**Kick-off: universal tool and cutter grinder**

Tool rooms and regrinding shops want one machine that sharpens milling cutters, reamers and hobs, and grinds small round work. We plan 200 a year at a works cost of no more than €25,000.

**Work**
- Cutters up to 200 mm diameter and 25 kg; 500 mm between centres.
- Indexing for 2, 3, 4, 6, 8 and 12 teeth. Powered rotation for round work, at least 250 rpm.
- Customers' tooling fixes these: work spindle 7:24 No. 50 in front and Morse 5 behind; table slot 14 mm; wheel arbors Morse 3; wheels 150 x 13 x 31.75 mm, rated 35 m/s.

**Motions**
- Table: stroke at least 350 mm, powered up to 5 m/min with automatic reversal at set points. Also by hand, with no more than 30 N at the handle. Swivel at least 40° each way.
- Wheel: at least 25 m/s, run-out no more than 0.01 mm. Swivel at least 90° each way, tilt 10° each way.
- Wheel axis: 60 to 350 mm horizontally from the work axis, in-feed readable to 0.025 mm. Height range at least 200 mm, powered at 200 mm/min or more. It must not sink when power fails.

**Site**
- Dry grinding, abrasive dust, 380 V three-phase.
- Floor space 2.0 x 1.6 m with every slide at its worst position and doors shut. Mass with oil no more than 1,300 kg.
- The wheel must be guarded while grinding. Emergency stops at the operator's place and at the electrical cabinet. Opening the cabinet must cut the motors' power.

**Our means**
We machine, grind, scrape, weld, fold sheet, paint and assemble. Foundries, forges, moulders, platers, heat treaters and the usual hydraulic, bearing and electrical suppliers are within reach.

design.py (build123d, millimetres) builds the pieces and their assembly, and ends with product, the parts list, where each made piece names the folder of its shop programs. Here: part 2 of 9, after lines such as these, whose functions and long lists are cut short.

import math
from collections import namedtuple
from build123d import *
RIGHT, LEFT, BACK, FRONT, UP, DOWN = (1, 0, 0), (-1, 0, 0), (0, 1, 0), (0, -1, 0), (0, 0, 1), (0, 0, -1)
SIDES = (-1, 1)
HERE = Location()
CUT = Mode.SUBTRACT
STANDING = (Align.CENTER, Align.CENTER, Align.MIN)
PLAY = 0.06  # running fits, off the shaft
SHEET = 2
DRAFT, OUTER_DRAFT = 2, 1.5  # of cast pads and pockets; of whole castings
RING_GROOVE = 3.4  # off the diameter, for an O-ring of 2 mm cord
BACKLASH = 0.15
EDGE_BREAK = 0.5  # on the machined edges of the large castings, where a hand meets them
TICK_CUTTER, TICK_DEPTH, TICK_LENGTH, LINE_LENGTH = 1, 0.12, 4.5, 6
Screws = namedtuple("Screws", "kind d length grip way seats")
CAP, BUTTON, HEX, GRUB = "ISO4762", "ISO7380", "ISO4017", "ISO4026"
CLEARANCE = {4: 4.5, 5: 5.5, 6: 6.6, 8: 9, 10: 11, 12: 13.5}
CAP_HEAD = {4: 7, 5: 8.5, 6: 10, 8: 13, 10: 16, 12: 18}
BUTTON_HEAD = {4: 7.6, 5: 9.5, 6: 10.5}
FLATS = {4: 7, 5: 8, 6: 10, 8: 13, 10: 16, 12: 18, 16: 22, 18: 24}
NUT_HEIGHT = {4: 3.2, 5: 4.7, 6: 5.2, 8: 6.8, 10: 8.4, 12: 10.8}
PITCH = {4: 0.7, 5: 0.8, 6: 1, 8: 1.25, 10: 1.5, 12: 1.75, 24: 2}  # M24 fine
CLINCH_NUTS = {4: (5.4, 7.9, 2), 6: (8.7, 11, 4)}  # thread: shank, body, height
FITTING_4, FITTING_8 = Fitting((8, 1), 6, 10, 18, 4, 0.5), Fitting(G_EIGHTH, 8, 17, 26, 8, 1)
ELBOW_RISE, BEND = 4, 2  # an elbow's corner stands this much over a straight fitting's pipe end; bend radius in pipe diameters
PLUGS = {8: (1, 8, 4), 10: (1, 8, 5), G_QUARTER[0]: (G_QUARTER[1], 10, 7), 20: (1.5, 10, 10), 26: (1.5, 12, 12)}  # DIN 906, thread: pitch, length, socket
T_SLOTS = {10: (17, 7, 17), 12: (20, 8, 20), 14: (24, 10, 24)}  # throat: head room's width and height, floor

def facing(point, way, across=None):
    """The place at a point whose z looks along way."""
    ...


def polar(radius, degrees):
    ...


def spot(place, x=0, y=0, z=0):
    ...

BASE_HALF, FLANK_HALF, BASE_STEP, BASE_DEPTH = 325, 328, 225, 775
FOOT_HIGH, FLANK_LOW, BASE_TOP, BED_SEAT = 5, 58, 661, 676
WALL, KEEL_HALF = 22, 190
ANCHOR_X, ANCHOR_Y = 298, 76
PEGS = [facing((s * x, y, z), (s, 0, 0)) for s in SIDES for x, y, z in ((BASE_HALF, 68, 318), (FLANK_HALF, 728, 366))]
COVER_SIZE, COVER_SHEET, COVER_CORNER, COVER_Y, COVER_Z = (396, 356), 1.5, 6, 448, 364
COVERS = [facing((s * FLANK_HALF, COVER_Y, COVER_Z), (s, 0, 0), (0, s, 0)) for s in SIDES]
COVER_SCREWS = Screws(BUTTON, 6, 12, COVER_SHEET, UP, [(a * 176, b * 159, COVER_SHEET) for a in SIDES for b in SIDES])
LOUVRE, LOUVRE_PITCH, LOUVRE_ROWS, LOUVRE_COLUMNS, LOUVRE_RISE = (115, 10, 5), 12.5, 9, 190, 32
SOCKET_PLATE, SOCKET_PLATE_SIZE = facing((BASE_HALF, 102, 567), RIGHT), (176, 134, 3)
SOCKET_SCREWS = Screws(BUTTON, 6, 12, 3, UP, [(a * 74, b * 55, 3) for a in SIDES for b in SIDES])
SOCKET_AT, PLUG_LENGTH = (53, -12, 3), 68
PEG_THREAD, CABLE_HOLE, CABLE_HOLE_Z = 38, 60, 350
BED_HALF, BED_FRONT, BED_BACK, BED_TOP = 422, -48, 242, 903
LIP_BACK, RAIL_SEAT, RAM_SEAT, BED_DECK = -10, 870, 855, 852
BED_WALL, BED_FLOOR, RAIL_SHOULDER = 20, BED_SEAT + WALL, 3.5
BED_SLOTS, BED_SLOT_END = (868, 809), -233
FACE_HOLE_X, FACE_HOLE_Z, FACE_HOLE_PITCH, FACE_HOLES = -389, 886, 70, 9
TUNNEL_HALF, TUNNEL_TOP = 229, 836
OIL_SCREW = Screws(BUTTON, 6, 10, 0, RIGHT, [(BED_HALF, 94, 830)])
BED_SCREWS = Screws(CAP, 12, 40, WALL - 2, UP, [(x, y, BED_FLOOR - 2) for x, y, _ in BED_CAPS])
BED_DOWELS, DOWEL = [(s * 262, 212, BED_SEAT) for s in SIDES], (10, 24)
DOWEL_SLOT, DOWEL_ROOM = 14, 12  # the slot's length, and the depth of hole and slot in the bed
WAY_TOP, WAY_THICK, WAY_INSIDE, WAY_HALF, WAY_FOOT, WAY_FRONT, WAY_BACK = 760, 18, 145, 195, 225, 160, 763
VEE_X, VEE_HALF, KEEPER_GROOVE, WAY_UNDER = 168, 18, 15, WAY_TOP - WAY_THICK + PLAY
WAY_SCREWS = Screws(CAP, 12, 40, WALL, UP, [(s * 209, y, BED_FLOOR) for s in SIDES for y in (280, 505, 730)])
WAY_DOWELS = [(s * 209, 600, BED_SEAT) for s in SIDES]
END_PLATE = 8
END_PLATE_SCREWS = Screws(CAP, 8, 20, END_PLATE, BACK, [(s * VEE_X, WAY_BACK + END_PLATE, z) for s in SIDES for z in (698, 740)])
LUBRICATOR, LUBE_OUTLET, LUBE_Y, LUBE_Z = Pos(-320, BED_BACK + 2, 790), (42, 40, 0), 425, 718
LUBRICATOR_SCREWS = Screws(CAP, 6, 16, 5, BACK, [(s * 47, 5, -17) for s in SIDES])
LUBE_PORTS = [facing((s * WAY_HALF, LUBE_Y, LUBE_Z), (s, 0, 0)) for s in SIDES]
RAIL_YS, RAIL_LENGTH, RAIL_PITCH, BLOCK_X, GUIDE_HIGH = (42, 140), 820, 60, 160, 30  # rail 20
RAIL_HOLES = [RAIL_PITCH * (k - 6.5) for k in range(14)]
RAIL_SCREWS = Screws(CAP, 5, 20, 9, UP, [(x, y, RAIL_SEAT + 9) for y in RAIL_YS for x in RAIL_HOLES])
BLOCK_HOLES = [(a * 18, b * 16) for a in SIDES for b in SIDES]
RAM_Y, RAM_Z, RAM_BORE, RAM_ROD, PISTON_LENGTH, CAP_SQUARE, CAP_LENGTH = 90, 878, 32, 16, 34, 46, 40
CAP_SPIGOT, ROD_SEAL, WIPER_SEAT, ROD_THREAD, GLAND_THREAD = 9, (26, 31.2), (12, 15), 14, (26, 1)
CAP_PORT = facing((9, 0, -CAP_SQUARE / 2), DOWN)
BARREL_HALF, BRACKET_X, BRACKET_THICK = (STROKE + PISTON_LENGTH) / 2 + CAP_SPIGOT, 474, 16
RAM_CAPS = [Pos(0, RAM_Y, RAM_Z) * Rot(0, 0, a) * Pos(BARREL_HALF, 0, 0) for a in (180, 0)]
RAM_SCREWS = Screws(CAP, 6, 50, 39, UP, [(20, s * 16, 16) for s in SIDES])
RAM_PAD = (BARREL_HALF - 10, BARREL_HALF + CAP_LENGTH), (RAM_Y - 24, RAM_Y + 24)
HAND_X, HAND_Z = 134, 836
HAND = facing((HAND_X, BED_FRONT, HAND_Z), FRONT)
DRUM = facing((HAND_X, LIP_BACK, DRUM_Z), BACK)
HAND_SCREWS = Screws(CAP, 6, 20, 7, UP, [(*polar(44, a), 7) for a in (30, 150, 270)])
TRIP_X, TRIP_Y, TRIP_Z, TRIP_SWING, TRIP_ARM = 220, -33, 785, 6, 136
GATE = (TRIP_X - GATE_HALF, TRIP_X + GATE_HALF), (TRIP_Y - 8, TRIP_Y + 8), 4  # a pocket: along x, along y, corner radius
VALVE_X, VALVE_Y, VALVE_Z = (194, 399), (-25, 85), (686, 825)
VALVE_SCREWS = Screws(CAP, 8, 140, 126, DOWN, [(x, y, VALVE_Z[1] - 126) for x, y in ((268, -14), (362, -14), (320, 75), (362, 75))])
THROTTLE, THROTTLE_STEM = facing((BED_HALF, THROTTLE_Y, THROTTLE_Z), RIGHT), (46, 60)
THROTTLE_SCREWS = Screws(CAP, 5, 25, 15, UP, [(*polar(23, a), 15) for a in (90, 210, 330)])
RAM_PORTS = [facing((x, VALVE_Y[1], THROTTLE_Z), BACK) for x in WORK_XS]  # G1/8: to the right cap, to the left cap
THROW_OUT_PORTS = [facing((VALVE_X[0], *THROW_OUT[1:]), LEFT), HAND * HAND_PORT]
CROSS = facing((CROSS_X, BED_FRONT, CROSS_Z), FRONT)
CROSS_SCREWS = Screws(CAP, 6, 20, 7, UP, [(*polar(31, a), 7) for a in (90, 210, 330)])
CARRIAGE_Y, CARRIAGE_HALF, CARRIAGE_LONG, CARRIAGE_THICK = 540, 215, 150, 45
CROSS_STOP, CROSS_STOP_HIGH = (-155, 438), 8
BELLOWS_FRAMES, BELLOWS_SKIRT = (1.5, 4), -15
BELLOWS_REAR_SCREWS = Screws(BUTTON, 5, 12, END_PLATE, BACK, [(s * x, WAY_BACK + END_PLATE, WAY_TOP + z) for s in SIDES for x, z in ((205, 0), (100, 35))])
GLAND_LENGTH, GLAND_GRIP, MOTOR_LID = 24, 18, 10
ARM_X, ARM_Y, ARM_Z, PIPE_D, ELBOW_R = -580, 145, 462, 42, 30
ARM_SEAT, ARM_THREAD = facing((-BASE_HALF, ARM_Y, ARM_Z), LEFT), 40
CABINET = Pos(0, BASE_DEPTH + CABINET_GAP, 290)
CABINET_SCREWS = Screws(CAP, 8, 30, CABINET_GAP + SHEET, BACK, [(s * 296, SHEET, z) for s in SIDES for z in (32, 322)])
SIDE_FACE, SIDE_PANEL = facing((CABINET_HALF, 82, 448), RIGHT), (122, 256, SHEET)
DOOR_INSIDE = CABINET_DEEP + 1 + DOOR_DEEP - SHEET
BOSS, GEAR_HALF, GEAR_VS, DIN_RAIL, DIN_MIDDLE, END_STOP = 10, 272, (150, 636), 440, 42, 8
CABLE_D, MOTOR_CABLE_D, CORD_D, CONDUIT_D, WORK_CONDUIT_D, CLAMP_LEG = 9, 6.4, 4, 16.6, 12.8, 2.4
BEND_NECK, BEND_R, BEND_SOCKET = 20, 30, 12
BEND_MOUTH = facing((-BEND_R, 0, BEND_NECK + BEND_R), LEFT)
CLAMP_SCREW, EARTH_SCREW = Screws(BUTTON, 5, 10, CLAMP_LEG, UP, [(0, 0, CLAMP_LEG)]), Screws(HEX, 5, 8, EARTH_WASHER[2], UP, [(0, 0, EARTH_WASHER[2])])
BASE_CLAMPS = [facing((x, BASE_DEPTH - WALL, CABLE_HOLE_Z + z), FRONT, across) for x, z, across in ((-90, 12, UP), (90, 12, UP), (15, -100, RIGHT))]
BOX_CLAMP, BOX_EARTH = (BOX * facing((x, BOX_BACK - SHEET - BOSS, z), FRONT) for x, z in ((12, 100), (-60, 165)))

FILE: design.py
BASE_EARTH = facing((50, BASE_DEPTH - WALL, CABLE_HOLE_Z + 90), FRONT)
SHELL_EARTH, DOOR_EARTH = CABINET * facing((-220, SHEET + BOSS, 60), BACK), CABINET * facing((-220, DOOR_INSIDE - BOSS, 200), FRONT)
SOCKET_EARTH = SOCKET_PLATE * facing((-20, SOCKET_AT[1], -BOSS), DOWN)
PANEL_EARTH = CABINET * SIDE_FACE * facing((32, -96, -BOSS), DOWN)
EARTHS = [BASE_EARTH, SHELL_EARTH, DOOR_EARTH, BOX_EARTH, SOCKET_EARTH, PANEL_EARTH]
SHELL_CLAMP = CABINET * facing((-255, SHEET + BOSS, 55), BACK, DOWN)  # holds the door's earth lead before its loop

# Power pack: origin under the tank's middle
TANK = Pos(613, 517, 0)
TANK_HALF, TANK_LONG, TANK_SHEET, TANK_RIM, LID_TOP, LID = 118, 237, 3, 26, 348, 6
GASKET, GASKET_WASHER = 2.5, (6.4, 12, 1.6)  # the lid is screwed down onto washers that lie in the gasket's holes
GASKET_SQUEEZE = GASKET - GASKET_WASHER[2]
TANK_HIGH = LID_TOP - LID - GASKET + GASKET_SQUEEZE
PUMP_AT, BELL_FLANGE, BELL_LENGTH = Pos(20, -145, LID_TOP), 8, 78
MOTOR_PILOT, PUMP_PILOT = (110, 4), 82.55  # IEC 71 B5 above, SAE A below
PUMP_MOTOR = PUMP_AT * Pos(0, 0, BELL_FLANGE) * Rot(0, 0, -30) * Rot(180, 0, 0)
PUMP_MOTOR_SCREWS = Screws(CAP, 8, 25, 10 + BELL_FLANGE, DOWN, [(*polar(65, a), -10) for a in (45, 135, 225, 315)])  # IEC 71 B5
PUMP_SCREWS = Screws(HEX, 10, 25, 11, UP, [(s * 53.2, 0, BELL_LENGTH + 11) for s in SIDES])  # SAE A
TANK_SCREWS = Screws(BUTTON, 6, 16, LID_TOP - TANK_HIGH, UP, [(s * 103, y, LID_TOP) for s in SIDES for y in (-222, -40, 222)])
TANK_PORTS = [facing((-77, y, LID_TOP - LID), DOWN) for y in (-62, -145, -104)]  # pressure, drain, return
BULKHEAD, TANK_FILLER, SIGHT_GLASS = 13, (-76, -196, LID_TOP), facing((TANK_HALF, 129, 275), RIGHT)
TANK_DRAIN, DRAIN_BOSS, BAFFLE_Y, BAFFLE_HIGH = facing((-TANK_HALF, 170, 26), LEFT), 10, 95, 200
PUMP_SHAFT, COUPLING_HUB, COUPLING_GAP, COUPLING_JAW = 15.88, 25, 16, 14
PUMP_PORTS = [facing((s * 45, 0, 70), (s, 0, 0), UP) for s in SIDES]  # suction, pressure
SUCTION_PIPE, DROP_PIPE = 70, 230
RELIEF, RELIEF_BLOCK, RELIEF_HALF, RELIEF_AXIS, SIDE_PORT = Pos(74, 22, LID_TOP), (-2, 108), 22, 30, 16
CHECK_SEAT, RELIEF_SEAT = (facing((0, y, RELIEF_AXIS), way) for y, way in zip(RELIEF_BLOCK, (FRONT, BACK)))
RELIEF_PORTS = [facing((0, y, 0), DOWN) for y in (RELIEF_BLOCK[0] + SIDE_PORT, sum(RELIEF_BLOCK) / 2, RELIEF_BLOCK[1] - SIDE_PORT)]  # to the machine, from the pump, to the tank
GAUGE_SEAT = facing((-RELIEF_HALF, sum(RELIEF_BLOCK) / 2, RELIEF_AXIS), LEFT)
RELIEF_SCREWS = Screws(CAP, 6, 12, 6, UP, [(s * 14, y, 6) for s in SIDES for y in (-22, 118)])
TANK_HANDLES = [Rot(0, 0, a) * facing((0, -TANK_LONG, 280), FRONT) for a in (0, 180)]
HOSE_WAYS = [[(347, 42, 555), (349, 76, 515), (359, 130, 496), (374, 210, 503), (404, 300, 540), (443, 370, 550), (486, 425, 519), (524, 451, 466)],
             [(381, 60, 555), (378, 102, 518), (384, 160, 508), (406, 228, 520), (440, 286, 532), (476, 332, 533), (512, 360, 511), (531, 371, 467)],
             [(395, 22, 563), (407, 62, 513), (417, 130, 468), (447, 210, 436), (490, 280, 434), (535, 335, 462), (556, 375, 486), (546, 406, 466)]]

# The ways of the cables
PUMP_CABLE = [(422, 150, 542), (445, 120, 493), (458, 110, 352), (460, 105, 196), (450, 95, 66), (450, 75, 6), (475, 120, 27), (500, 165, 68), (545, 185, 85),
              (600, 170, 75), (630, 130, 41), (612, 100, 7), (565, 155, 6), (555, 220, 30), (585, 240, 119), (641, 250, 242), (669, 255, 350), (665, 258, 399)]
WORK_CABLE = [(-262, -122, 1079), (-303, -90, 1034), (-350, -85, 985), (-395, -65, 935)]
WORK_LOOP = [(-404, 260, 890), (-398, 290, 660), (-388, 310, 320), (-375, 415, 210), (-360, 525, 310), (-345, 590, 640), (-312, 690, 760)]
LIFT_LOOP = [(-5, 735, 150), (-30, 680, 70), (-65, 590, 90), (-75, 560, 220)]
LAMP_LOOP = [(-16, 850, 1262), (-40, 780, 1262), (-45, 700, 1258), (0, 720, 1262), (10, 810, 1260), (50, 820, 1255), (47, 760, 1249)]
WHEEL_CABLE = [(95, 864, 1125), (105, 840, 1072), (125, 795, 1042), (165, 765, 1021), (210, 715, 985), (225, 630, 940), (170, 555, 925), (100, 530, 915)]
LAMP_CORD = [(42, 668, 1250), (15, 662, 1258), (-14, 685, 1298), (-10, 695, 1365)]


# ---------------------------------------------------------------- Features

def ends(size):
    return (-size, size) if isinstance(size, (int, float)) else sorted(size)


def block(xs, ys, zs, mode=Mode.ADD, r=0, along=Axis.Z):
    """A block between limits (one number: that far each way), its edges along one axis rounded."""
    limits = [ends(size) for size in (xs, ys, zs)]
    with BuildPart() as feature:
        with Locations(tuple(sum(pair) / 2 for pair in limits)):
            Box(*(high - low for low, high in limits))
        if r:
            fillet(feature.edges().filter_by(along), r)
    add(feature.part, mode=mode)


def room(xs, ys, zs, r=5):
    """A cored room, rounded all over."""
    with BuildPart() as core:
        block(xs, ys, zs)
        fillet(core.edges(), r)
    add(core.part, mode=CUT)


def drafted(xs, ys, root, tip, r, mode=Mode.ADD, edge=0):
    """A cast pad or pocket that narrows from the height root to the height tip, where its edge is rounded."""
    (x0, x1), (y0, y1) = ends(xs), ends(ys)
    with BuildPart() as feature:
        with BuildSketch(Plane(((x0 + x1) / 2, (y0 + y1) / 2, root), x_dir=RIGHT, z_dir=UP if tip > root else DOWN)):
            RectangleRounded(x1 - x0, y1 - y0, r)
        extrude(amount=abs(tip - root), taper=DRAFT)
        if edge:
            fillet(feature.edges().group_by(Axis.Z)[-(tip > root)], edge)
    add(feature.part, mode=mode)


def rod(d, start, way, length, mode=Mode.ADD):
    with Locations(Plane(start, z_dir=way).location):
        Cylinder(d / 2, length, align=STANDING, mode=mode)


def strut(d, start, end, mode=Mode.ADD):
    rod(d, start, Vector(end) - Vector(start), (Vector(end) - Vector(start)).length, mode)


def slab(sketch, zs, mode=Mode.ADD, at=HERE, draft=0):
    """A sketch drawn out between two heights."""
    low, high = ends(zs)
    with BuildPart() as feature:
        extrude(sketch, high - low, dir=UP, taper=draft)
    add(at * Pos(0, 0, low) * feature.part, mode=mode)


def prism(axis, corners, limits, mode=Mode.ADD, r=0):
    """An outline of (y, z), (x, z) or (x, y) drawn out along "x", "y" or "z"."""
    with BuildSketch() as outline:
        Polygon(*corners, align=None)
        if r:
            fillet(outline.vertices(), r)
    low, high = ends(limits)
    slab(outline.sketch, (-high, -low) if axis == "y" else (low, high), mode, {"x": Plane.YZ, "y": Plane.XZ, "z": Plane.XY}[axis].location)


def parted(axis, corners, limits, r=4):
    """A cast prism, with draft both ways from the parting at 0."""
    with BuildPart() as feature:
        with BuildSketch({"x": Plane.YZ, "y": Plane.XZ, "z": Plane.XY}[axis]) as outline:
            Polygon(*corners, align=None)
            fillet(outline.vertices(), r)
        for end in ends(limits):
            extrude(outline.sketch, abs(end), dir=tuple(end * (axis == other) for other in "xyz"), taper=OUTER_DRAFT)
    add(feature.part)


def lying(d, zs, at=HERE, r=0):
    """A cast round that lies in the parting x = 0; its ends have draft."""
    (low, high), fall = zs, d * math.tan(math.radians(OUTER_DRAFT))
    with BuildPart() as feature:
        spun([(0, low), (d, low), (d, high), (0, high)], r=r)
        prism("y", [(0, low + 0.01), (d, low + fall), (d, high - fall), (0, high - 0.01), (-d, high - fall), (-d, low + fall)], d, Mode.INTERSECT)
    add(at * feature.part)


def sharp_edges(piece, where, inside):
    """The inside or the outside corners of a piece; where picks them by their middles."""
    sides = {}
    for face in piece.faces():
        for edge in face.edges().filter_by(lambda edge: where(edge @ 0.5)):
            sides.setdefault(edge, []).append(face.normal_at(edge @ 0.5))
    return [edge for edge, normals in sides.items()
            if normals[0].get_angle(normals[-1]) > 25 and piece.solid().is_inside(edge @ 0.5 + (normals[0] - normals[-1]).normalized() / 5) == inside]


def blend(casting, r, where=lambda middle: True):
    """Rounds the inside corners of a casting."""
    fillet(sharp_edges(casting, where, inside=True), r)


def break_edges(piece, where):
    """Chamfers the straight outside edges; engraved lines stay sharp."""
    chamfer([edge for edge in sharp_edges(piece, where, inside=False) if edge.geom_type == GeomType.LINE and edge.length > LINE_LENGTH], EDGE_BREAK)


def spun(corners, mode=Mode.ADD, at=HERE, r=0):
    """A section of (diameter, z) turned about z."""
    with BuildPart() as feature:
        with BuildSketch(Plane.XZ) as section:
            Polygon(*[(d / 2, z) for d, z in corners], align=None)
            if r:
                fillet([v for v in section.vertices() if v.X > 0], r)
        revolve(axis=Axis.Z)
    add(at * feature.part, mode=mode)


def steps(start, *lengths, mode=Mode.ADD, at=HERE, lead=0):
    """A stepped shaft or bore along z from start: (diameter, up to z), ...; lead chamfers both ends."""
    corners = []
    for d, end in lengths:
        corners += [(d, start), (d, end)]
        start = end
    (d0, z0), (d1, z1) = corners[0], corners[-1]
    if lead:
        corners = [(d0 - 2 * lead, z0), (d0, z0 + lead), *corners[1:-1], (d1, z1 - lead), (d1 - 2 * lead, z1)]
    spun([(0, z0), *corners, (0, z1)], mode, at)


def bore(start, *lengths, at=HERE):
    steps(start, *lengths, mode=CUT, at=at)


def drilled(d, deep, at):
    """A hole that ends in the drill's point."""
    spun([(0, 0), (d, 0), (d, -deep), (0, -deep - 0.3 * d)], CUT, at)


def neck(d, pitch=None):
    """The diameter of a thread's relief groove."""
    return round(d - 1.5 * (pitch or PITCH[d]), 1)


def turned_off(d, over, zs, at=HERE):
    """Takes away the ring between two diameters."""
    spun([(d, zs[0]), (over, zs[0]), (over, zs[1]), (d, zs[1])], CUT, at)


def ring_groove(d, z):
    """The groove for an O-ring of 2 mm cord, in a spool or spigot of that diameter."""
    turned_off(d - RING_GROOVE, d + 1, (z - 1.4, z + 1.4))


def port(fitting, d, deep, at):
    """The tapped port for a fitting, and the drilling behind it."""
    bore(-deep, (d, -fitting.stud - 3), (fitting.thread[0], 0), at=at)


def taper(size, mouth, way, mode=CUT, short=0):
    d, fall, depth = size
    end = mouth + way * (depth - short)
    spun([(0, mouth), (d, mouth), (d - fall * (depth - short), end), (0, end)], mode)


def hexagon(flats, zs, mode=Mode.ADD):
    with BuildSketch() as outline:
        RegularPolygon(flats / 2, 6, major_radius=False)
    slab(outline.sketch, zs, mode)


def slot(length, width, zs, at, mode=CUT):
    with BuildSketch() as outline:
        SlotOverall(length, width)
    slab(outline.sketch, zs, mode, at)


def dowel_seats(dowels, deep):
    """A hole for the first dowel; for the second a slot that points at it, and so takes up the scatter of their distance."""
    rod(DOWEL[0], dowels[0], UP, deep, CUT)
    slot(DOWEL_SLOT, DOWEL[0], (0, deep), Pos(*dowels[1]))


def arc_slot(radius, width, middle, half, zs, at=HERE):
    with BuildSketch() as outline:
        with BuildLine():
            arc = CenterArc((0, 0), radius, middle - half, 2 * half)
        SlotArc(arc, width)
    slab(outline.sketch, zs, CUT, at)


def t_slot(throat, length, at):
    """A T-slot along x in the face z = 0."""
    wide, high, floor = T_SLOTS[throat]
    slot(length, throat, (-floor, 1), at)
    slot(length + wide - throat, wide, (-floor, high - floor), at)


def folded(plane, corners, thick, limits):
    """Sheet along a middle line, bent at an inside radius of one thickness."""
    low, high = ends(limits)
    with BuildPart() as feature:
        with BuildLine(plane.offset((low + high) / 2)) as middle:
            FilletPolyline(*corners, radius=1.5 * thick)
        path = middle.wire()
        with BuildSketch(Plane(path @ 0, x_dir=plane.z_dir, z_dir=path % 0)):
            Rectangle(high - low, thick)
        sweep(path=path)
    add(feature.part)


def oval(r0, r1, to):
    """The outline round a circle at the origin and another at the point to."""
    turn, lean = math.degrees(math.atan2(to[1], to[0])), math.degrees(math.acos((r0 - r1) / math.hypot(*to)))
    near = [polar(r0, turn + a) for a in (lean, 180, -lean)]
    far = [Vector(to) + polar(r1, turn + a) for a in (-lean, 0, lean)]
    with BuildSketch() as outline:
        with BuildLine():
            ThreePointArc(*near)
            Line(near[2], far[0])
            ThreePointArc(*far)
            Line(far[2], near[0])
        make_face()
    return outline.sketch


def tick_places(d, count, first=0, pitch=None):
    return [(*polar((d + TICK_CUTTER) / 2 - TICK_DEPTH, first + k * (pitch or 360 / count)), 0) for k in range(count)]


def ticks(at, zs):
    """The engraved divisions on a dial's rim."""
    with Locations(*at):
        bore(zs[0], (TICK_CUTTER, zs[1]))


def engraved(*lines):
    """Index and scale lines on a face, along the x of each place."""
    with Locations(*lines):
        slot(LINE_LENGTH, TICK_CUTTER, TICK_DEPTH, HERE)


def flute_places(grip):
    return [(*polar(grip.radius, 360 * (k + 0.5) / grip.count), 0) for k in range(grip.count)]


def flutes(grip, zs):
    with Locations(*flute_places(grip)):
        bore(zs[0], (grip.d, zs[1]))


def teeth(module, count, zs, first=0, helix=0, backlash=BACKLASH):
    """Involute teeth, 20 degrees, or the straight-sided threads of a worm; at mid-width a tooth points to the angle first."""
    lean = math.cos(math.radians(helix))
    pitch, pressure = module * count / lean / 2, math.atan(math.tan(math.radians(20)) / lean)
    base, root, tip = pitch * math.cos(pressure), pitch - 1.25 * module, pitch + module
    low, high = ends(zs)
    twist = math.degrees((high - low) * math.tan(math.radians(helix)) / pitch)

    def half(radius):
        angle = math.acos(min(base / radius, 1))
        flank = (1 - radius / pitch) * math.tan(pressure) if helix > 45 else math.tan(pressure) - pressure - math.tan(angle) + angle
        return math.degrees(math.pi / 2 / count - backlash / lean / 4 / pitch + flank)

    radii = [root + (tip - root) * k / 4 for k in range(5)]
    with BuildLine() as tooth:
        for side in SIDES:
            Spline(*[polar(r, side * half(r)) for r in radii])
        CenterArc((0, 0), tip, -half(tip), 2 * half(tip))
        CenterArc((0, 0), root, half(root), 360 / count - 2 * half(root))
    outline = Face(Wire([edge.rotate(Axis.Z, first - twist / 2 + 360 * k / count) for k in range(count) for edge in tooth.edges()]))
    width = (0, 0, high - low)
    add(Pos(0, 0, low) * (Solid.extrude_linear_with_rotation(outline, (0, 0, 0), width, twist) if helix else Solid.extrude(outline, width)))


def key_place(d, wide, z):
    """The floor of a DIN 6885 keyseat, on the +x side of a shaft."""
    return facing((d / 2 - 0.6 * wide, 0, z), RIGHT, UP)


def keyway_top(d, wide):
    """From the axis of a hub, DIN 6885."""
    return d / 2 + 0.4 * wide + 0.3


def keyed_bore(d, wide, zs):
    bore(zs[0], (d, zs[1]))
    block((0, keyway_top(d, wide)), wide / 2, zs, CUT)


def places(screws, *frames):
    return [frame * facing(seat, screws.way) for frame in frames or [HERE] for seat in screws.seats]


def clearance(screws, *frames, sink=0):
    """Clearance holes under the heads, and counterbores over them."""
    with Locations(*places(screws, *frames)):
        bore(-screws.grip, (CLEARANCE[screws.d], 0), *([(CAP_HEAD[screws.d] + 1.5, sink)] if sink else []))


def nut_seats(screws, sheet, *frames):
    """Where clinch nuts stand, on the far face of the sheet."""
    return [seat * facing((0, 0, -screws.grip - sheet), DOWN) for seat in places(screws, *frames)]


def clinch_holes(screws, sheet, *frames):
    with Locations(*nut_seats(screws, sheet, *frames)):
        bore(-sheet, (CLINCH_NUTS[screws.d][0], 0))


def tapped(screws, *frames):
    with Locations(*places(screws, *frames)):
        bore(-screws.length - screws.d / 2, (screws.d, screws.d if screws.kind == GRUB else -screws.grip))


# ---------------------------------------------------------------- Standard parts

def make_screw(screws):
    kind, d, length = screws[:3]
    with BuildPart() as screw:
        spun([(0, -length), (d - 1, -length), (d, 0.5 - length), (d, 0), (0, 0)])
        if kind == CAP:
            spun([(0, 0), (CAP_HEAD[d], 0), (CAP_HEAD[d], 0.9 * d), (CAP_HEAD[d] - 0.2 * d, d), (0, d)])
            hexagon(round(0.8 * d), (0.45 * d, d), CUT)
        elif kind == BUTTON:
            spun([(0, 0), (BUTTON_HEAD[d], 0), (BUTTON_HEAD[d], 0.1 * d), (0.8 * BUTTON_HEAD[d], 0.35 * d), (0.8 * d, 0.55 * d), (0, 0.55 * d)])
            hexagon(0.6 * d, (0.2 * d, d), CUT)
        elif kind == HEX:
            hexagon(FLATS[d], (0, 0.65 * d))
        else:
            hexagon(d / 2, (-d / 2, 0), CUT)
    return screw.part


def screwed(screws, *frames):
    screw = make_screw(screws)
    return [place * screw for place in places(screws, *frames)]


def copies(piece, at):
    return [place * piece for place in at]


def make_clinch_nut(d):
    shank, body, high = CLINCH_NUTS[d]
    with BuildPart() as nut:
        steps(-0.9, (shank, 0), (body, high))
        bore(-0.9, (d, high))
    return nut.part


def make_nut(d, high=None):
    with BuildPart() as nut:
        hexagon(FLATS[d], (0, high or NUT_HEIGHT[d]))
        bore(0, (d, d))
    return nut.part


def make_ring(inside, outside, length):
    with BuildPart() as ring:
        steps(0, (outside, length))
        bore(0, (inside, length))
    return ring.part


def make_pin(d, length):
    with BuildPart() as pin:
        steps(0, (d, length), lead=0.5)
    return pin.part


def make_key(wide, length):
    with BuildPart() as key:
        slot(length, wide, (0, wide), HERE, Mode.ADD)
    return key.part


def make_o_ring(inside, cord):
    with BuildPart() as ring:
        Torus((inside + cord) / 2, cord / 2)
    return ring.part


def make_coil_spring(wire, mean, length, turns):
    with BuildPart() as spring:
        with BuildLine():
            coil = Helix((length - wire) / turns, length - wire, mean / 2, center=(0, 0, wire / 2))
        with BuildSketch(Plane(coil @ 0, z_dir=coil % 0)):
            Circle(wire / 2)
        sweep(is_frenet=True)
    return spring.part


def make_plug(d):
    _, length, socket = PLUGS[d]
    with BuildPart() as plug:
        steps(-length, (d, 0), lead=0.5)
        hexagon(socket, (-length / 2, 0), CUT)
    return plug.part


def pipe_nut(fitting):
    """The end of a fitting that grips the pipe."""
    with BuildPart() as end:
        steps(0, (0.8 * fitting.flats, fitting.length))
        hexagon(fitting.flats, (0.5 * fitting.length, fitting.length - 1))
        bore(0, (fitting.pipe - 2 * fitting.wall, fitting.length / 2), (fitting.pipe, fitting.length))
    return end.part


def make_straight_fitting(fitting):
    with BuildPart() as union:
        steps(-fitting.stud, (fitting.thread[0], 0))
        hexagon(fitting.flats, (0, 6))
        bore(-fitting.stud, (fitting.pipe - 2 * fitting.wall, 6))
        add(pipe_nut(fitting))
    return union.part


def branch(fitting, side=1):
    """Where an elbow's or a tee's arm starts."""
    return facing((0, 0, fitting.length / 2 + ELBOW_RISE), (side, 0, 0))


def make_elbow_fitting(fitting, sides=(1,)):
    """With both sides it is a tee."""
    corner, clear, half = spot(branch(fitting))[2], fitting.pipe - 2 * fitting.wall, fitting.flats / 2 - 0.5
    with BuildPart() as elbow:
        steps(-fitting.stud, (fitting.thread[0], corner))
        hexagon(fitting.flats, (0, 4))
        block(half, half, (corner - half, corner + half), r=2)
        for s in sides:
            add(branch(fitting, s) * pipe_nut(fitting))
            bore(0, (clear, half), at=branch(fitting, s))
        bore(-fitting.stud, (clear - 0.5, corner + clear / 2))
    return elbow.part


def pipe_end(fitting, place):
    return Vector(spot(place, z=fitting.length / 2))


def make_straight_pipe(fitting, length):
    return make_ring(fitting.pipe - 2 * fitting.wall, fitting.pipe, length)


def bend_radius(fitting):
    return max(BEND * fitting.pipe, 12)


def make_pipe(fitting, corners, radius=None):
    with BuildPart() as pipe:
        with BuildLine() as way:
            FilletPolyline(*corners, radius=radius or bend_radius(fitting))
        with BuildSketch(Plane(corners[0], z_dir=Vector(corners[1]) - corners[0])):
            Circle(fitting.pipe / 2)
            Circle(fitting.pipe / 2 - fitting.wall, mode=CUT)
        sweep(path=way.wire())
    return pipe.part


def make_lock_nut(d, outside, length):
    with BuildPart() as nut:
        steps(0, (outside, length), lead=0.5)
        bore(0, (d, length))
        with PolarLocations(outside / 2, 4):
            block(2, 2.5, (0, length), CUT)
    return nut.part


def make_screw_locked_nut(d, outside, length):
    """KMK: its own radial screw presses a threaded insert onto the shaft, wherever the nut is set."""
    with BuildPart() as nut:
        add(make_lock_nut(d, outside, length))
        with Locations(Rot(0, 0, 45) * facing((outside / 2, 0, 0), RIGHT)):
            bore(-0.8, (5, 0))
            hexagon(2.5, (-3, 0), CUT)
    return nut.part


def make_inner_ring(size):
    inside, outside, wide = size
    return make_ring(inside, inside + 0.32 * (outside - inside), wide)


def make_outer_ring(size):
    inside, outside, wide = size
    return make_ring(inside + 0.32 * (outside - inside) + 0.6, outside, wide)


def make_angular_outer_ring(size):
    inside, outside, wide = size
    mean, ball = (inside + outside) / 2, 0.29 * (outside - inside)
    with BuildPart() as ring:
        spun([(mean + 0.4 * ball, 0), (outside, 0), (outside, wide), (mean + 0.94 * ball, wide), (mean + 0.94 * ball, wide / 2), (mean + 0.4 * ball, wide / 2)])
        with Locations((0, 0, wide / 2)):
            Torus(mean / 2, 0.51 * ball, mode=CUT)
    return ring.part


def make_angular_inner_ring(size):
    inside, outside, wide = size
    mean, ball = (inside + outside) / 2, 0.29 * (outside - inside)
    with BuildPart() as ring:
        add(make_ring(inside, mean - 0.6 * ball, wide))
        with Locations((0, 0, wide / 2)), PolarLocations(mean / 2, int(2.2 * mean / ball), start_angle=12):
            Sphere(ball / 2)
    return ring.part


def make_thrust_housing_washer(size):
    inside, outside, high = size
    return make_ring(inside + 1, outside, 0.3 * high)


def make_thrust_shaft_washer(size):
    """With its ring of caged balls."""
    inside, outside, high = size
    with BuildPart() as washer:
        steps(0.3 * high, (outside - 3, 0.7 * high), (outside - 0.2, high))
        bore(0, (inside + 3, 0.7 * high), (inside, high))
    return washer.part


def make_star_knob(d, thread, stud):
    with BuildPart() as knob:
        with BuildSketch() as star:
            Circle(d / 2)
            with PolarLocations(0.56 * d, 6):
                Circle(0.17 * d, mode=CUT)
            fillet(star.vertices(), 0.06 * d)
        slab(star.sketch, (0.32 * d, 0.64 * d))
        fillet(knob.edges().group_by(Axis.Z)[-1], 0.04 * d)
        steps(-stud, (thread, 0), (0.4 * d, 0.32 * d))
    return knob.part


def make_ball_knob(d, thread):
    with BuildPart() as knob:
        Sphere(d / 2)
        bore(-d, (d, -0.4 * d), (thread, 2))
    return knob.part


def make_oiler():
    with BuildPart() as oiler:
        steps(-6, (6, 0), (7, 8), (9, 22), lead=0.8)
        hexagon(10, (0, 4))
        bore(-6, (3, 18))  # up to its lid
    return oiler.part


def make_label(size):
    with BuildPart() as label:
        block(size[0] / 2, size[1] / 2, (0, size[2]), r=2)
    return label.part


def gland_place(motor, way=None):
    (wide, reach, middle), way = motor.box, Vector(way or motor.gland)
    return Plane(Vector(0, reach - 22, middle) + way * (wide / 2 - 2), x_dir=Vector(BACK).cross(way), z_dir=way).location


def terminal_board(motor, way=None):
    """It faces the gland across the box."""
    return gland_place(motor, way) * Pos(0, 0, 18 - motor.box[0])


def cable_entry(motor, thread, way=None):
    with Locations(terminal_board(motor, way)):
        block(15, (-22, 5), (-9, 0))
    bore(-8, (thread, 0), at=gland_place(motor, way))


def lid_screws(motor):
    wide, reach, middle = motor.box
    return Screws(BUTTON, 4, 16, MOTOR_LID - 2, BACK, [(s * (wide / 2 - 6.5), reach - 2, middle + s * (wide / 2 - 6.5)) for s in SIDES])


def motor_frame(motor):
    """Ribbed frame, end shield, fan cowl and terminal box; the shaft's shoulder is z = 0."""
    d, back, rim = motor.d, -motor.length, motor.cowl - motor.length
    wide, reach, middle = motor.box
    with BuildPart() as frame:
        steps(back, (d, rim))
        fillet(frame.edges().sort_by(Axis.Z)[0], 0.17 * d)
        spun([(0, rim), (d - 14, rim), (d - 14, -22), (0.68 * d, -12), (0.4 * d, -9), (0.36 * d, -1), (0, -1)])
        with PolarLocations(d / 2 - 10, 4, start_angle=45):
            block(7, 8, (rim, -34), r=3)  # tie-bolt ribs
        with Locations(*[facing((*polar(d / 2, a), rim - 9), (*polar(1, a), 0), UP) for a in (90, 210, 330)]):
            spun([(0, -1), (7, -1), (7, 1), (4.5, 2.4), (0, 2.4)])  # the cowl's screws
            block(0.5, 4, (1.2, 3), CUT)
        with Locations((0, 0, middle)):
            block(wide / 2 - 2, (0, reach - MOTOR_LID), wide / 2 - 2, r=4, along=Axis.Y)
            block(wide / 2 - 8, (d / 2 - 3, reach), wide / 2 - 8, CUT, r=8, along=Axis.Y)
        cable_entry(motor, motor.thread)
        tapped(lid_screws(motor))
    return frame.part


def grille(motor):
    pitch = motor.d / 14
    with Locations(*[(u * pitch, v * pitch, -motor.length) for u in range(-4, 5) for v in range(-4, 5) if math.hypot(u, v) < 4.2]):
        block(pitch / 3, pitch / 3, (-1, 8), CUT)


def make_motor_shaft(motor):
    with BuildPart() as shaft:
        steps(-60, (motor.shaft + 4 - PLAY, 0), (motor.shaft, motor.end), lead=0.5)
        slot(0.7 * motor.end, motor.key, (0, motor.key), key_place(motor.shaft, motor.key, motor.end / 2), Mode.ADD)
    return shaft.part


def make_motor_lid(motor):
    wide, reach, middle = motor.box
    with BuildPart() as lid:
        with Locations((0, reach, middle)):
            block(wide / 2, (-MOTOR_LID, 0), wide / 2, r=6, along=Axis.Y)
            block(wide / 2 - 8, (-MOTOR_LID, -3), wide / 2 - 8, CUT, r=10, along=Axis.Y)
        clearance(lid_screws(motor), sink=2)
    return lid.part


def make_gland(thread, cable):
    with BuildPart() as gland:
        hexagon(thread + 3, (0, 5))
        spun([(0, -8), (thread, -8), (thread, 0), (thread + 2, 0), (thread + 2, GLAND_GRIP), (cable + 4, GLAND_LENGTH), (0, GLAND_LENGTH)])
        bore(-8, (thread - 5, 2 * GLAND_GRIP - GLAND_LENGTH), (cable, GLAND_LENGTH))
    return gland.part


def make_conduit_bend():
    with BuildPart() as bend:
        hexagon(19, (0, 5))
        steps(-8, (16, 0), (15, BEND_NECK))
        steps(0, (WORK_CONDUIT_D + 3, BEND_SOCKET), at=BEND_MOUTH, lead=0.4)
        for d, mode in ((15, Mode.ADD), (11, CUT)):
            with BuildSketch(Plane.XY.offset(BEND_NECK)):
                Circle(d / 2)
            revolve(axis=Axis((-BEND_R, 0, BEND_NECK), FRONT), revolution_arc=90, mode=mode)
        bore(-8, (11, BEND_NECK))
        bore(0, (WORK_CONDUIT_D, BEND_SOCKET), at=BEND_MOUTH)
    return bend.part


def clamped(d):
    """Where a cable clamp's bundle runs, along z."""
    return facing((-d / 2 - 7, 0, (d + CLAMP_LEG) / 2), BACK)


def make_cable_clamp(d):
    with BuildPart() as clamp:
        block((spot(clamped(d))[0], 6), 5, (0, CLAMP_LEG))
        steps(-5, (d + CLAMP_LEG, 5), at=clamped(d))
        bore(-5, (d, 5), at=clamped(d))
        clearance(CLAMP_SCREW)
    return clamp.part


def make_weld_boss():
    with BuildPart() as boss:
        steps(-BOSS, (10, 0))
        bore(1 - BOSS, (5, 0))
    return boss.part


# ---------------------------------------------------------------- Base

def base_casting(stock=0):
    front_in, flank_in, keel_in, deck, back_in = BASE_HALF - WALL, FLANK_HALF - 20, KEEL_HALF - 20, BASE_TOP - WALL, BASE_DEPTH - WALL
    with BuildPart() as base:
        block(BASE_HALF, (0, BASE_STEP + 10), (FLANK_LOW, BASE_TOP), r=5)
        block(BASE_HALF, (0, BASE_STEP), (-stock, FLANK_LOW), r=5)
        block(205, (0, BASE_STEP), (-stock, FOOT_HIGH), CUT)
        block(FLANK_HALF, (BASE_STEP, BASE_DEPTH), (FLANK_LOW, BASE_TOP), r=2)
        block(KEEL_HALF, (BASE_STEP, BASE_DEPTH), (FOOT_HIGH, FLANK_LOW))  # keel and third foot
        block(100, (BASE_DEPTH - 120, BASE_DEPTH), (-stock, FOOT_HIGH))
        prism("y", [(-KEEL_HALF - 8, FLANK_LOW), (KEEL_HALF + 8, FLANK_LOW), (KEEL_HALF, FLANK_LOW - 8), (-KEEL_HALF, FLANK_LOW - 8)], (BASE_STEP, BASE_DEPTH))
        seat = [(BASE_HALF - 8, 6), (BASE_HALF - 8, BED_BACK - 8), (WAY_FOOT + 4, BED_BACK - 8), (WAY_FOOT + 4, WAY_BACK + 4)]
        prism("z", seat + [(-x, y) for x, y in reversed(seat)], (BASE_TOP, BED_SEAT + stock), r=8)  # the seat of both beds
        fillet(base.faces().filter_by(Plane.XY).filter_by_position(Axis.Z, BASE_TOP, BASE_TOP + 1)[0].inner_wires()[0].edges(), 3)
        # Cores
        room(keel_in, (WALL, 140), (30, deck), 12)
        room(keel_in, (158, back_in), (30, deck), 12)
        block(90, (130, 170), (150, 500), CUT, r=40, along=Axis.Y)
        block(110, (50, 115), (0, 40), CUT, r=25)
        block(110, (200, 520), (0, 40), CUT, r=40)  # the floor is closed under the lift's cable loop
        block((-85, WAY_INSIDE), (180, 695), (deck - 1, BED_SEAT + stock), CUT, r=30)  # the column's sleeve travels here
        rod(CABLE_HOLE, (0, BASE_DEPTH, CABLE_HOLE_Z), FRONT, WALL, CUT)  # cables from the cabinet
        for s in SIDES:
            room((s * KEEL_HALF, s * front_in), (WALL, BASE_STEP - WALL), (100, deck), 12)
            block((s * KEEL_HALF, s * 252), (WALL, BASE_STEP - WALL), (-stock, 115), CUT, r=12)
            block((s * KEEL_HALF, s * front_in), (ANCHOR_Y + 66, BASE_STEP - WALL), (-stock, 115), CUT, r=12)
            room((s * KEEL_HALF, s * flank_in), (BASE_STEP, back_in), (FLANK_LOW + 18, deck), 12)
            block((s * 150, s * 340), (COVER_Y - 158, COVER_Y + 158), (COVER_Z - 140, COVER_Z + 140), CUT, r=30, along=Axis.X)
            block((s * 150, s * 210), (660, 735), (CABLE_HOLE_Z - 35, CABLE_HOLE_Z + 35), CUT, r=25, along=Axis.X)  # cables into the flank
            block((s * 210, s * 285), (190, 240), (380, 600), CUT, r=25, along=Axis.Y)  # and on to the socket plate and the pipe arm
            room((s * 272, s * 340), (ANCHOR_Y - 46, ANCHOR_Y + 46), (20, 80), 10)  # anchor pocket
        with Locations(*PEGS):
            spun([(0, -10), (66, -10), (54, -PEG_THREAD - 4), (0, -PEG_THREAD - 4)])
        spun([(0, -10), (84, -10), (72, -ARM_THREAD), (0, -ARM_THREAD)], at=ARM_SEAT)
        with Locations(SOCKET_PLATE):
            block((-60, 68), 42, (-WALL, 0), CUT, r=10)
        blend(base, 3, lambda at: at.Y > BASE_DEPTH - 130 and at.Z < FOOT_HIGH + 1)
        blend(base, 4, lambda at: at.Y < BASE_STEP - WALL and abs(abs(at.X) - front_in) < 1)
    return base.part


def make_base():
    with BuildPart() as base:
        add(base_casting())
        for s in SIDES:
            rod(18, (s * ANCHOR_X, ANCHOR_Y, 0), UP, 25, CUT)
        with Locations(*PEGS):
            bore(-PEG_THREAD - 4, (24, 0))
        bore(-ARM_THREAD, (PIPE_D, 0), at=ARM_SEAT)
        for at in BED_DOWELS + WAY_DOWELS:
            rod(DOWEL[0] - 0.02, at, DOWN, DOWEL[1] - 10, CUT)
        tapped(SOCKET_SCREWS, SOCKET_PLATE)
        tapped(COVER_SCREWS, *COVERS)
        tapped(BED_SCREWS)
        tapped(WAY_SCREWS)
        tapped(CABINET_SCREWS, CABINET)
        with Locations(*BASE_CLAMPS, BASE_EARTH):
            bore(-WALL, (CLEARANCE[8], -14), (CLAMP_SCREW.d, 0))
    return base.part


def make_lifting_peg():
    with BuildPart() as peg:
        hexagon(36, (60, 77))
        spun([(0, 60), (42, 60), (42, 74), (34, 77), (0, 77)], Mode.INTERSECT)
        steps(-PEG_THREAD, (24, -6), (neck(24), 0), (28, 63), lead=2)
    return peg.part


def make_side_cover():
    long, wide, high = LOUVRE
    with BuildPart() as hood:
        prism("x", [(-wide / 2, 0), (wide / 2, 0), (-wide / 2, high)], long / 2)
        prism("y", [(-long / 2, 0), (long / 2, 0), (long / 2 - high, high), (high - long / 2, high)], wide, Mode.INTERSECT)
    with BuildPart() as cover:
        block(COVER_SIZE[0] / 2, COVER_SIZE[1] / 2, (0, COVER_SHEET), r=COVER_CORNER)
        for z, mode in ((COVER_SHEET, Mode.ADD), (0, CUT)):
            with Locations((0, LOUVRE_RISE, z)), GridLocations(LOUVRE_COLUMNS, LOUVRE_PITCH, 2, LOUVRE_ROWS):
                add(hood.part, mode=mode)
        clearance(COVER_SCREWS)
    return cover.part


def make_socket_plate():
    with BuildPart() as plate:
        add(make_label(SOCKET_PLATE_SIZE))
        rod(20, SOCKET_AT, DOWN, 3, CUT)
        clearance(SOCKET_SCREWS)
    return plate.part


def make_pump_socket():
    with BuildPart() as socket:
        steps(-16, (20, 0), (34, 4), (24, 22), lead=0.5)
    return socket.part


def make_pump_plug():
    with BuildPart() as plug:
        spun([(0, 8), (31, 8), (31, 26), (26, 28), (26, 52), (23, 54), (23, PLUG_LENGTH - 4), (15, PLUG_LENGTH), (0, PLUG_LENGTH)])
        bore(8, (24, 22))
    return plug.part


# ---------------------------------------------------------------- Bed

def bed_body(stock=0):
    """The outside of the bed; stock lies on the faces that are machined."""
    low, top, lean = BED_SEAT - stock, BED_TOP + stock, 2.2 * stock
    with BuildPart() as body:
        prism("x", [(BED_FRONT - lean, low), (BED_BACK, low), (BED_BACK - 4, BED_DECK), (66, BED_DECK), (65, RAIL_SEAT + stock), (LIP_BACK + 1.2 * stock, RAIL_SEAT + stock),
                    (LIP_BACK + stock, top), (BED_FRONT - stock, top)], BED_HALF + lean)
        fillet(body.edges().filter_by(Axis.X).filter_by_position(Axis.Z, BED_DECK, BED_DECK + 1), 3)
        prism("y", [(-BED_HALF - lean, low), (BED_HALF + lean, low), (BED_HALF + stock, top), (-BED_HALF - stock, top)], 2 * BED_BACK, Mode.INTERSECT)
        drafted(RAIL_LENGTH / 2 + 2, (RAIL_YS[1] - 16, RAIL_YS[1] + 20), BED_DECK, RAIL_SEAT + RAIL_SHOULDER + stock, 4)  # the rear rail's rib
        for s in SIDES:
            drafted((s * (BARREL_HALF - 6), s * (BARREL_HALF + CAP_LENGTH + 12)), (RAM_Y - 32, RAM_Y + 42), BED_DECK, RAM_SEAT + 4, 4)  # seats of the cylinder's caps
        blend(body, 3, lambda at: at.Y > 70 and at.Z > BED_DECK - 1)
        x, y, z = LUBRICATOR.position
        prism("x", [(y - 10, low), (y + 1.7 * stock, low), (y + stock, z + 14 - 0.6 * stock), (y - 10, z + 20)], (x - 60, x + 60))  # pad for the oil pump
    return body.part

def bed_casting(stock=0):
    """A box, open below, that bridges the front of the cross bed."""
    inner, face_in, under, beam = BED_HALF - BED_WALL, BED_FRONT + BED_WALL, BED_SEAT - 20, WAY_TOP + CARRIAGE_THICK + 8
    with BuildPart() as bed:
        add(bed_body(stock))
        room(inner, (face_in, RAIL_YS[1] - 12), (BED_FLOOR, TUNNEL_TOP))
        room((-262, inner), (62, WAY_FRONT - 10), (under, beam))  # the pipes come in here, under the beam that bears the rear rail
        room((VALVE_X[0] - 60, inner), (face_in, 100), (under, beam))
        room(TUNNEL_HALF, (100, BED_BACK + 20), (under, beam))
        room(TUNNEL_HALF, (WAY_FRONT, BED_BACK + 20), (under, TUNNEL_TOP))
        for s in SIDES:
            room((s * (TUNNEL_HALF + 14), s * inner), (100, BED_BACK - WALL), (BED_FLOOR, TUNNEL_TOP))
            room([s * (BARREL_HALF + CAP_PORT.position.X) + x for x in ends(20)], (RAM_Y - 26, RAM_Y + 32), (TUNNEL_TOP - 10, TUNNEL_TOP + 8))  # for a spanner on the cylinder's pipe nut
        room((TUNNEL_HALF + 14, inner), (100, WAY_FRONT + 6), (under, beam))
        block((-85, 140), (182, BED_BACK + 20), (TUNNEL_TOP - 1, BED_DECK), CUT, r=15)  # clears the column's sleeve
        block((257, 380), (face_in - 6, VALVE_Y[1] + 4), (VALVE_Z[1] - stock, TUNNEL_TOP + 1), r=5)  # the valve block's seat
        block((-inner - 6, BED_SLOT_END + 20), (face_in - 6, LIP_BACK), (788, TUNNEL_TOP + 6), r=5, along=Axis.X)  # backs the lower T-slot
        rod(104, (HAND_X, face_in - 1, HAND_Z), BACK, 17)
        block((HAND_X - 34, HAND_X + 34), (LIP_BACK - 2, 24), (beam, RAIL_SEAT + 4), CUT, r=4)  # the rope drum's well
        room((TRIP_X - 28, TRIP_X + 28), (TRIP_Y - 6, face_in + 8), (under, RAIL_SEAT), 4)  # the reversing lever swings here
        for x, half in ((-BED_HALF, BED_HALF / 2 + 10), (HAND_X, 55)):
            blend(bed, 3, lambda at: abs(at.X - x) < half and at.Y < 0 and at.Z < TUNNEL_TOP + 4)
    return bed.part


def make_bed():
    with BuildPart() as bed:
        add(bed_casting())
        block(BED_HALF, (RAIL_YS[1] - 20, RAIL_YS[1] + 10), (RAIL_SEAT, BED_TOP), CUT)  # the rear rail lies against a shoulder
        for s in SIDES:
            block([s * x for x in RAM_PAD[0]], RAM_PAD[1], (RAM_SEAT, RAIL_SEAT), CUT)  # the shoulders take the cylinder's thrust
        block(*GATE[:2], (RAIL_SEAT - 6, BED_TOP), CUT, r=GATE[2])  # its ends stop the reversing lever
        for z in BED_SLOTS:  # T-slot 12
            t_slot(12, 2 * (BED_SLOT_END + BED_HALF), facing((-BED_HALF, BED_FRONT, z), FRONT))
        with Locations(*[(FACE_HOLE_X + k * FACE_HOLE_PITCH, BED_FRONT, FACE_HOLE_Z) for k in range(FACE_HOLES)]):
            rod(8, (0, 0, 0), BACK, 16, CUT)
        bore(-40, (44, 0), at=HAND)
        bore(0, (14, 40), at=THROW_OUT_PORTS[1])
        bore(-BED_WALL - 4, (42, 0), at=CROSS)
        bore(-BED_WALL, (24, 0), at=THROTTLE)
        bore(-20, (8, 0), at=DRUM)
        with Locations(*[cap * CAP_PORT for cap in RAM_CAPS]):
            bore(0, (22, RAM_SEAT - TUNNEL_TOP))
        dowel_seats(BED_DOWELS, DOWEL_ROOM)
        clearance(BED_SCREWS, sink=BED_TOP - BED_FLOOR)
        tapped(RAIL_SCREWS)
        tapped(OIL_SCREW)
        tapped(RAM_SCREWS, *RAM_CAPS)
        tapped(VALVE_SCREWS)
        tapped(HAND_SCREWS, HAND)
        tapped(CROSS_SCREWS, CROSS)
        tapped(THROTTLE_SCREWS, THROTTLE)
        tapped(LUBRICATOR_SCREWS, LUBRICATOR)
        break_edges(bed, lambda at: at.Y < BED_FRONT + 1 or at.Y > LIP_BACK - 1 and (at.Z > BED_TOP - 1 or abs(at.X) > BED_HALF - 1 and not BED_SEAT + 1 < at.Z < RAIL_SEAT - 1))
    return bed.part


def make_hole_cap():
    with BuildPart() as cap:
        spun([(0, 1.5), (20, 1.5), (23, 0), (19.6, 0), (19.6, -7), (18.6, -9), (16, -9), (16, 0), (0, 0)])
    return cap.part


def cross_bed_casting(stock=0):
    low, top, ys = BED_SEAT - stock, WAY_TOP + stock, (WAY_FRONT - 1.6 * stock, WAY_BACK + 1.6 * stock)
    side = [(WAY_FOOT + stock / WALL, low), (WAY_FOOT - 1 - stock / WALL, BED_FLOOR + stock), (WAY_HALF + 1.5 * stock, BED_FLOOR + stock), (WAY_HALF + stock, top)]
    vee = [(VEE_X + s * (w + stock / 2), top + VEE_HALF - w) for s, w in ((1, VEE_HALF), (1, 3), (-1, 3), (-1, VEE_HALF))]
    with BuildPart() as bed:
        prism("y", side + vee + [(-x, z) for x, z in reversed(side)], ys)
        prism("x", [(ys[0], low), (ys[1], low), (WAY_BACK + stock, top + VEE_HALF), (WAY_FRONT - stock, top + VEE_HALF)], WAY_FOOT, Mode.INTERSECT)
        drafted(WAY_INSIDE + 1, (WAY_FRONT - 40, WAY_BACK - 18), WAY_TOP + 10, BED_FLOOR + 4, 12, CUT, edge=4)
        drafted(WAY_INSIDE - 1, (WAY_FRONT + 22, WAY_BACK - 20), BED_FLOOR + 15, BED_SEAT - 10, 10, CUT)
    return bed.part


def make_cross_bed():
    with BuildPart() as bed:
        add(cross_bed_casting())
        for s, mouth in zip(SIDES, LUBE_PORTS):
            block((s * (WAY_HALF - KEEPER_GROOVE), s * WAY_FOOT), (WAY_FRONT, WAY_BACK), (WAY_UNDER - KEEPER_GROOVE, WAY_UNDER), CUT)
            port(FITTING_4, 3, WAY_HALF - VEE_X, mouth)
            drilled(5, 70, Pos(s * VEE_X, LUBE_Y, LUBE_Z + 66))
        rod(DOWEL[0] - 0.02, (*CROSS_STOP, WAY_TOP), DOWN, DOWEL[1] - CROSS_STOP_HIGH, CUT)
        dowel_seats(WAY_DOWELS, WALL)
        clearance(WAY_SCREWS)
        tapped(END_PLATE_SCREWS)
        break_edges(bed, lambda at: abs(at.X) > WAY_HALF - 1 and WAY_FRONT + 1 < at.Y < WAY_BACK - 1 and at.Z > BED_SEAT + 1)
    return bed.part


def make_way_end_plate():
    side = [(VEE_X + 14, BED_SEAT + 8), (VEE_X + 14, WAY_TOP - 24), (CARRIAGE_HALF, WAY_TOP + BELLOWS_SKIRT), (CARRIAGE_HALF, WAY_TOP + CARRIAGE_THICK)]
    with BuildPart() as plate:
        prism("y", side + [(-x, z) for x, z in reversed(side)], (WAY_BACK, WAY_BACK + END_PLATE), r=4)
        clearance(END_PLATE_SCREWS)
        clearance(BELLOWS_REAR_SCREWS)
    return plate.part


def make_lubricator():
    with BuildPart() as head:
        block(40, (0, 66), 10, r=6)
        for s in SIDES:
            block((s * 37, s * 55), (0, 5), (-26, 10), r=4, along=Axis.Y)
        block(50, (0, 5), 10)
        steps(10, (22, 18), (8, 36), (28, 48), at=Pos(12, 36, 0), lead=2)  # pull knob
        steps(10, (24, 18), at=Pos(-20, 36, 0))  # filler
        outlet = facing(LUBE_OUTLET, RIGHT) * Pos(0, 0, -FITTING_4.length / 2)
        add(outlet * pipe_nut(FITTING_4))
        clearance(LUBRICATOR_SCREWS)
    return head.part


def make_lubricator_tank():
    with BuildPart() as tank:
        block(36, (3, 63), (-90, -10), r=8)
        block(34, (5, 61), (-88, -10), CUT, r=6)
    return tank.part


def lube_feed_way():
    start, end = Vector(spot(LUBRICATOR, *LUBE_OUTLET)), pipe_end(FITTING_4, LUBE_PORTS[0] * branch(FITTING_4, -1))
    drop = -WAY_FOOT - 18
    return [start, (drop, start.Y, start.Z), (drop, start.Y, end.Z), (end.X, end.Y - 60, end.Z), end]


def lube_cross_way():
    left, right = (pipe_end(FITTING_4, mouth * branch(FITTING_4)) for mouth in LUBE_PORTS)
    return [left, *[(end.X, WAY_BACK + END_PLATE + 4, LUBE_Z) for end in (left, right)], right]


def make_table_rail():
    with BuildPart() as rail:
        add(rail_bar(RAIL_LENGTH / 2, 0))
        with Locations(*[(x, 0, 0) for x in RAIL_HOLES]):
            bore(0, (6, 9), (9.5, 18))
    return rail.part


def rail_bar(half, play):
    side = [(10 + play, -play), (10 + play, 8), (7.3 + play, 10), (7.3 + play, 12), (10 + play, 14), (10 + play, 16.6 + play), (9 + play, 17.5 + play)]
    with BuildPart() as bar:
        prism("x", side + [(-y, z) for y, z in reversed(side)], half)
    return bar.part


def make_table_block():
    with BuildPart() as runner:
        block(25.25, 22, (4.6, GUIDE_HIGH))
        block(38.75, 21.3, (4.6, GUIDE_HIGH - 1.3))  # end caps with wipers
        add(rail_bar(40, 0.1), mode=CUT)
        steps(38, (7, 43), (4.5, 46), (6.5, 50), at=facing((0, 0, 24), RIGHT), lead=0.5)  # grease nipple
        with Locations(*BLOCK_HOLES):
            bore(GUIDE_HIGH - 6, (5, GUIDE_HIGH))
    return runner.part


# ---------------------------------------------------------------- Table cylinder

def make_cylinder_barrel():
    half = [(RAM_BORE, BARREL_HALF - 2), (RAM_BORE + 1.5, BARREL_HALF), (RAM_BORE + 7, BARREL_HALF), (RAM_BORE + 8, BARREL_HALF - 0.5)]
    with BuildPart() as barrel:
        spun(half + [(d, -z) for d, z in reversed(half)])
    return barrel.part


def make_cylinder_cap():
    line = facing((0, 0, 0), RIGHT)
    with BuildPart() as cap:
        block((0, CAP_LENGTH), CAP_SQUARE / 2, CAP_SQUARE / 2, r=2, along=Axis.X)
        steps(-CAP_SPIGOT, (RAM_BORE - 0.04, 1), at=line, lead=1)
        with Locations(line):
            ring_groove(RAM_BORE, -CAP_SPIGOT / 2)
        bore(-CAP_SPIGOT, (RAM_ROD + 4, 14), (RAM_ROD + 0.5, ROD_SEAL[0]), (24, ROD_SEAL[1]), (GLAND_THREAD[0] + 0.5, ROD_SEAL[1] + 2), (GLAND_THREAD[0], CAP_LENGTH), at=line)  # oil room, groove for a U-cup 16 x 24 x 5
        port(FITTING_8, 6, CAP_SQUARE / 2, CAP_PORT)
        clearance(RAM_SCREWS, sink=8)
    return cap.part


def make_piston():
    half = PISTON_LENGTH / 2
    with BuildPart() as piston:
        steps(-half, (RAM_BORE - PLAY, -2), (27, 2), (RAM_BORE - PLAY, half), lead=1)
        bore(-half, (12, half))
    return piston.part


def ram_way(side):
    """The pipe from the valve block to the left or the right cap."""
    start, end = pipe_end(FITTING_8, RAM_PORTS[side < 0]), pipe_end(FITTING_8, RAM_CAPS[side > 0] * CAP_PORT)
    if side < 0:
        return [start, (start.X, 146, start.Z), (end.X, end.Y, start.Z), end]
    return [start, (start.X, 131, start.Z), (start.X, 131, 801), (end.X, end.Y, 801), end]


def make_rod_seal():
    with BuildPart() as seal:
        spun([(RAM_ROD - 0.4, 0), (18.5, 0), (20, 3), (21.5, 0), (24.3, 0), (24, 5), (RAM_ROD, 5)])
    return seal.part


def make_rod_gland():
    """Guides the rod, shuts the seal in and carries the wiper."""
    head = CAP_LENGTH - ROD_SEAL[1]
    with BuildPart() as gland:
        steps(0, (GLAND_THREAD[0], head - 2), (neck(*GLAND_THREAD), head), (30, WIPER_SEAT[1]), lead=0.7)
        block(13.5, 15, (0, WIPER_SEAT[1]), Mode.INTERSECT)  # spanner flats
        bore(0, (RAM_ROD, WIPER_SEAT[0]), (22, WIPER_SEAT[1]))
    return gland.part


def make_rod_wiper():
    with BuildPart() as wiper:
        spun([(18, 0), (22.1, 0), (22.1, 3), (18.5, 3), (RAM_ROD + 0.4, 4), (RAM_ROD - 0.4, 4), (18, 1.5)])
    return wiper.part
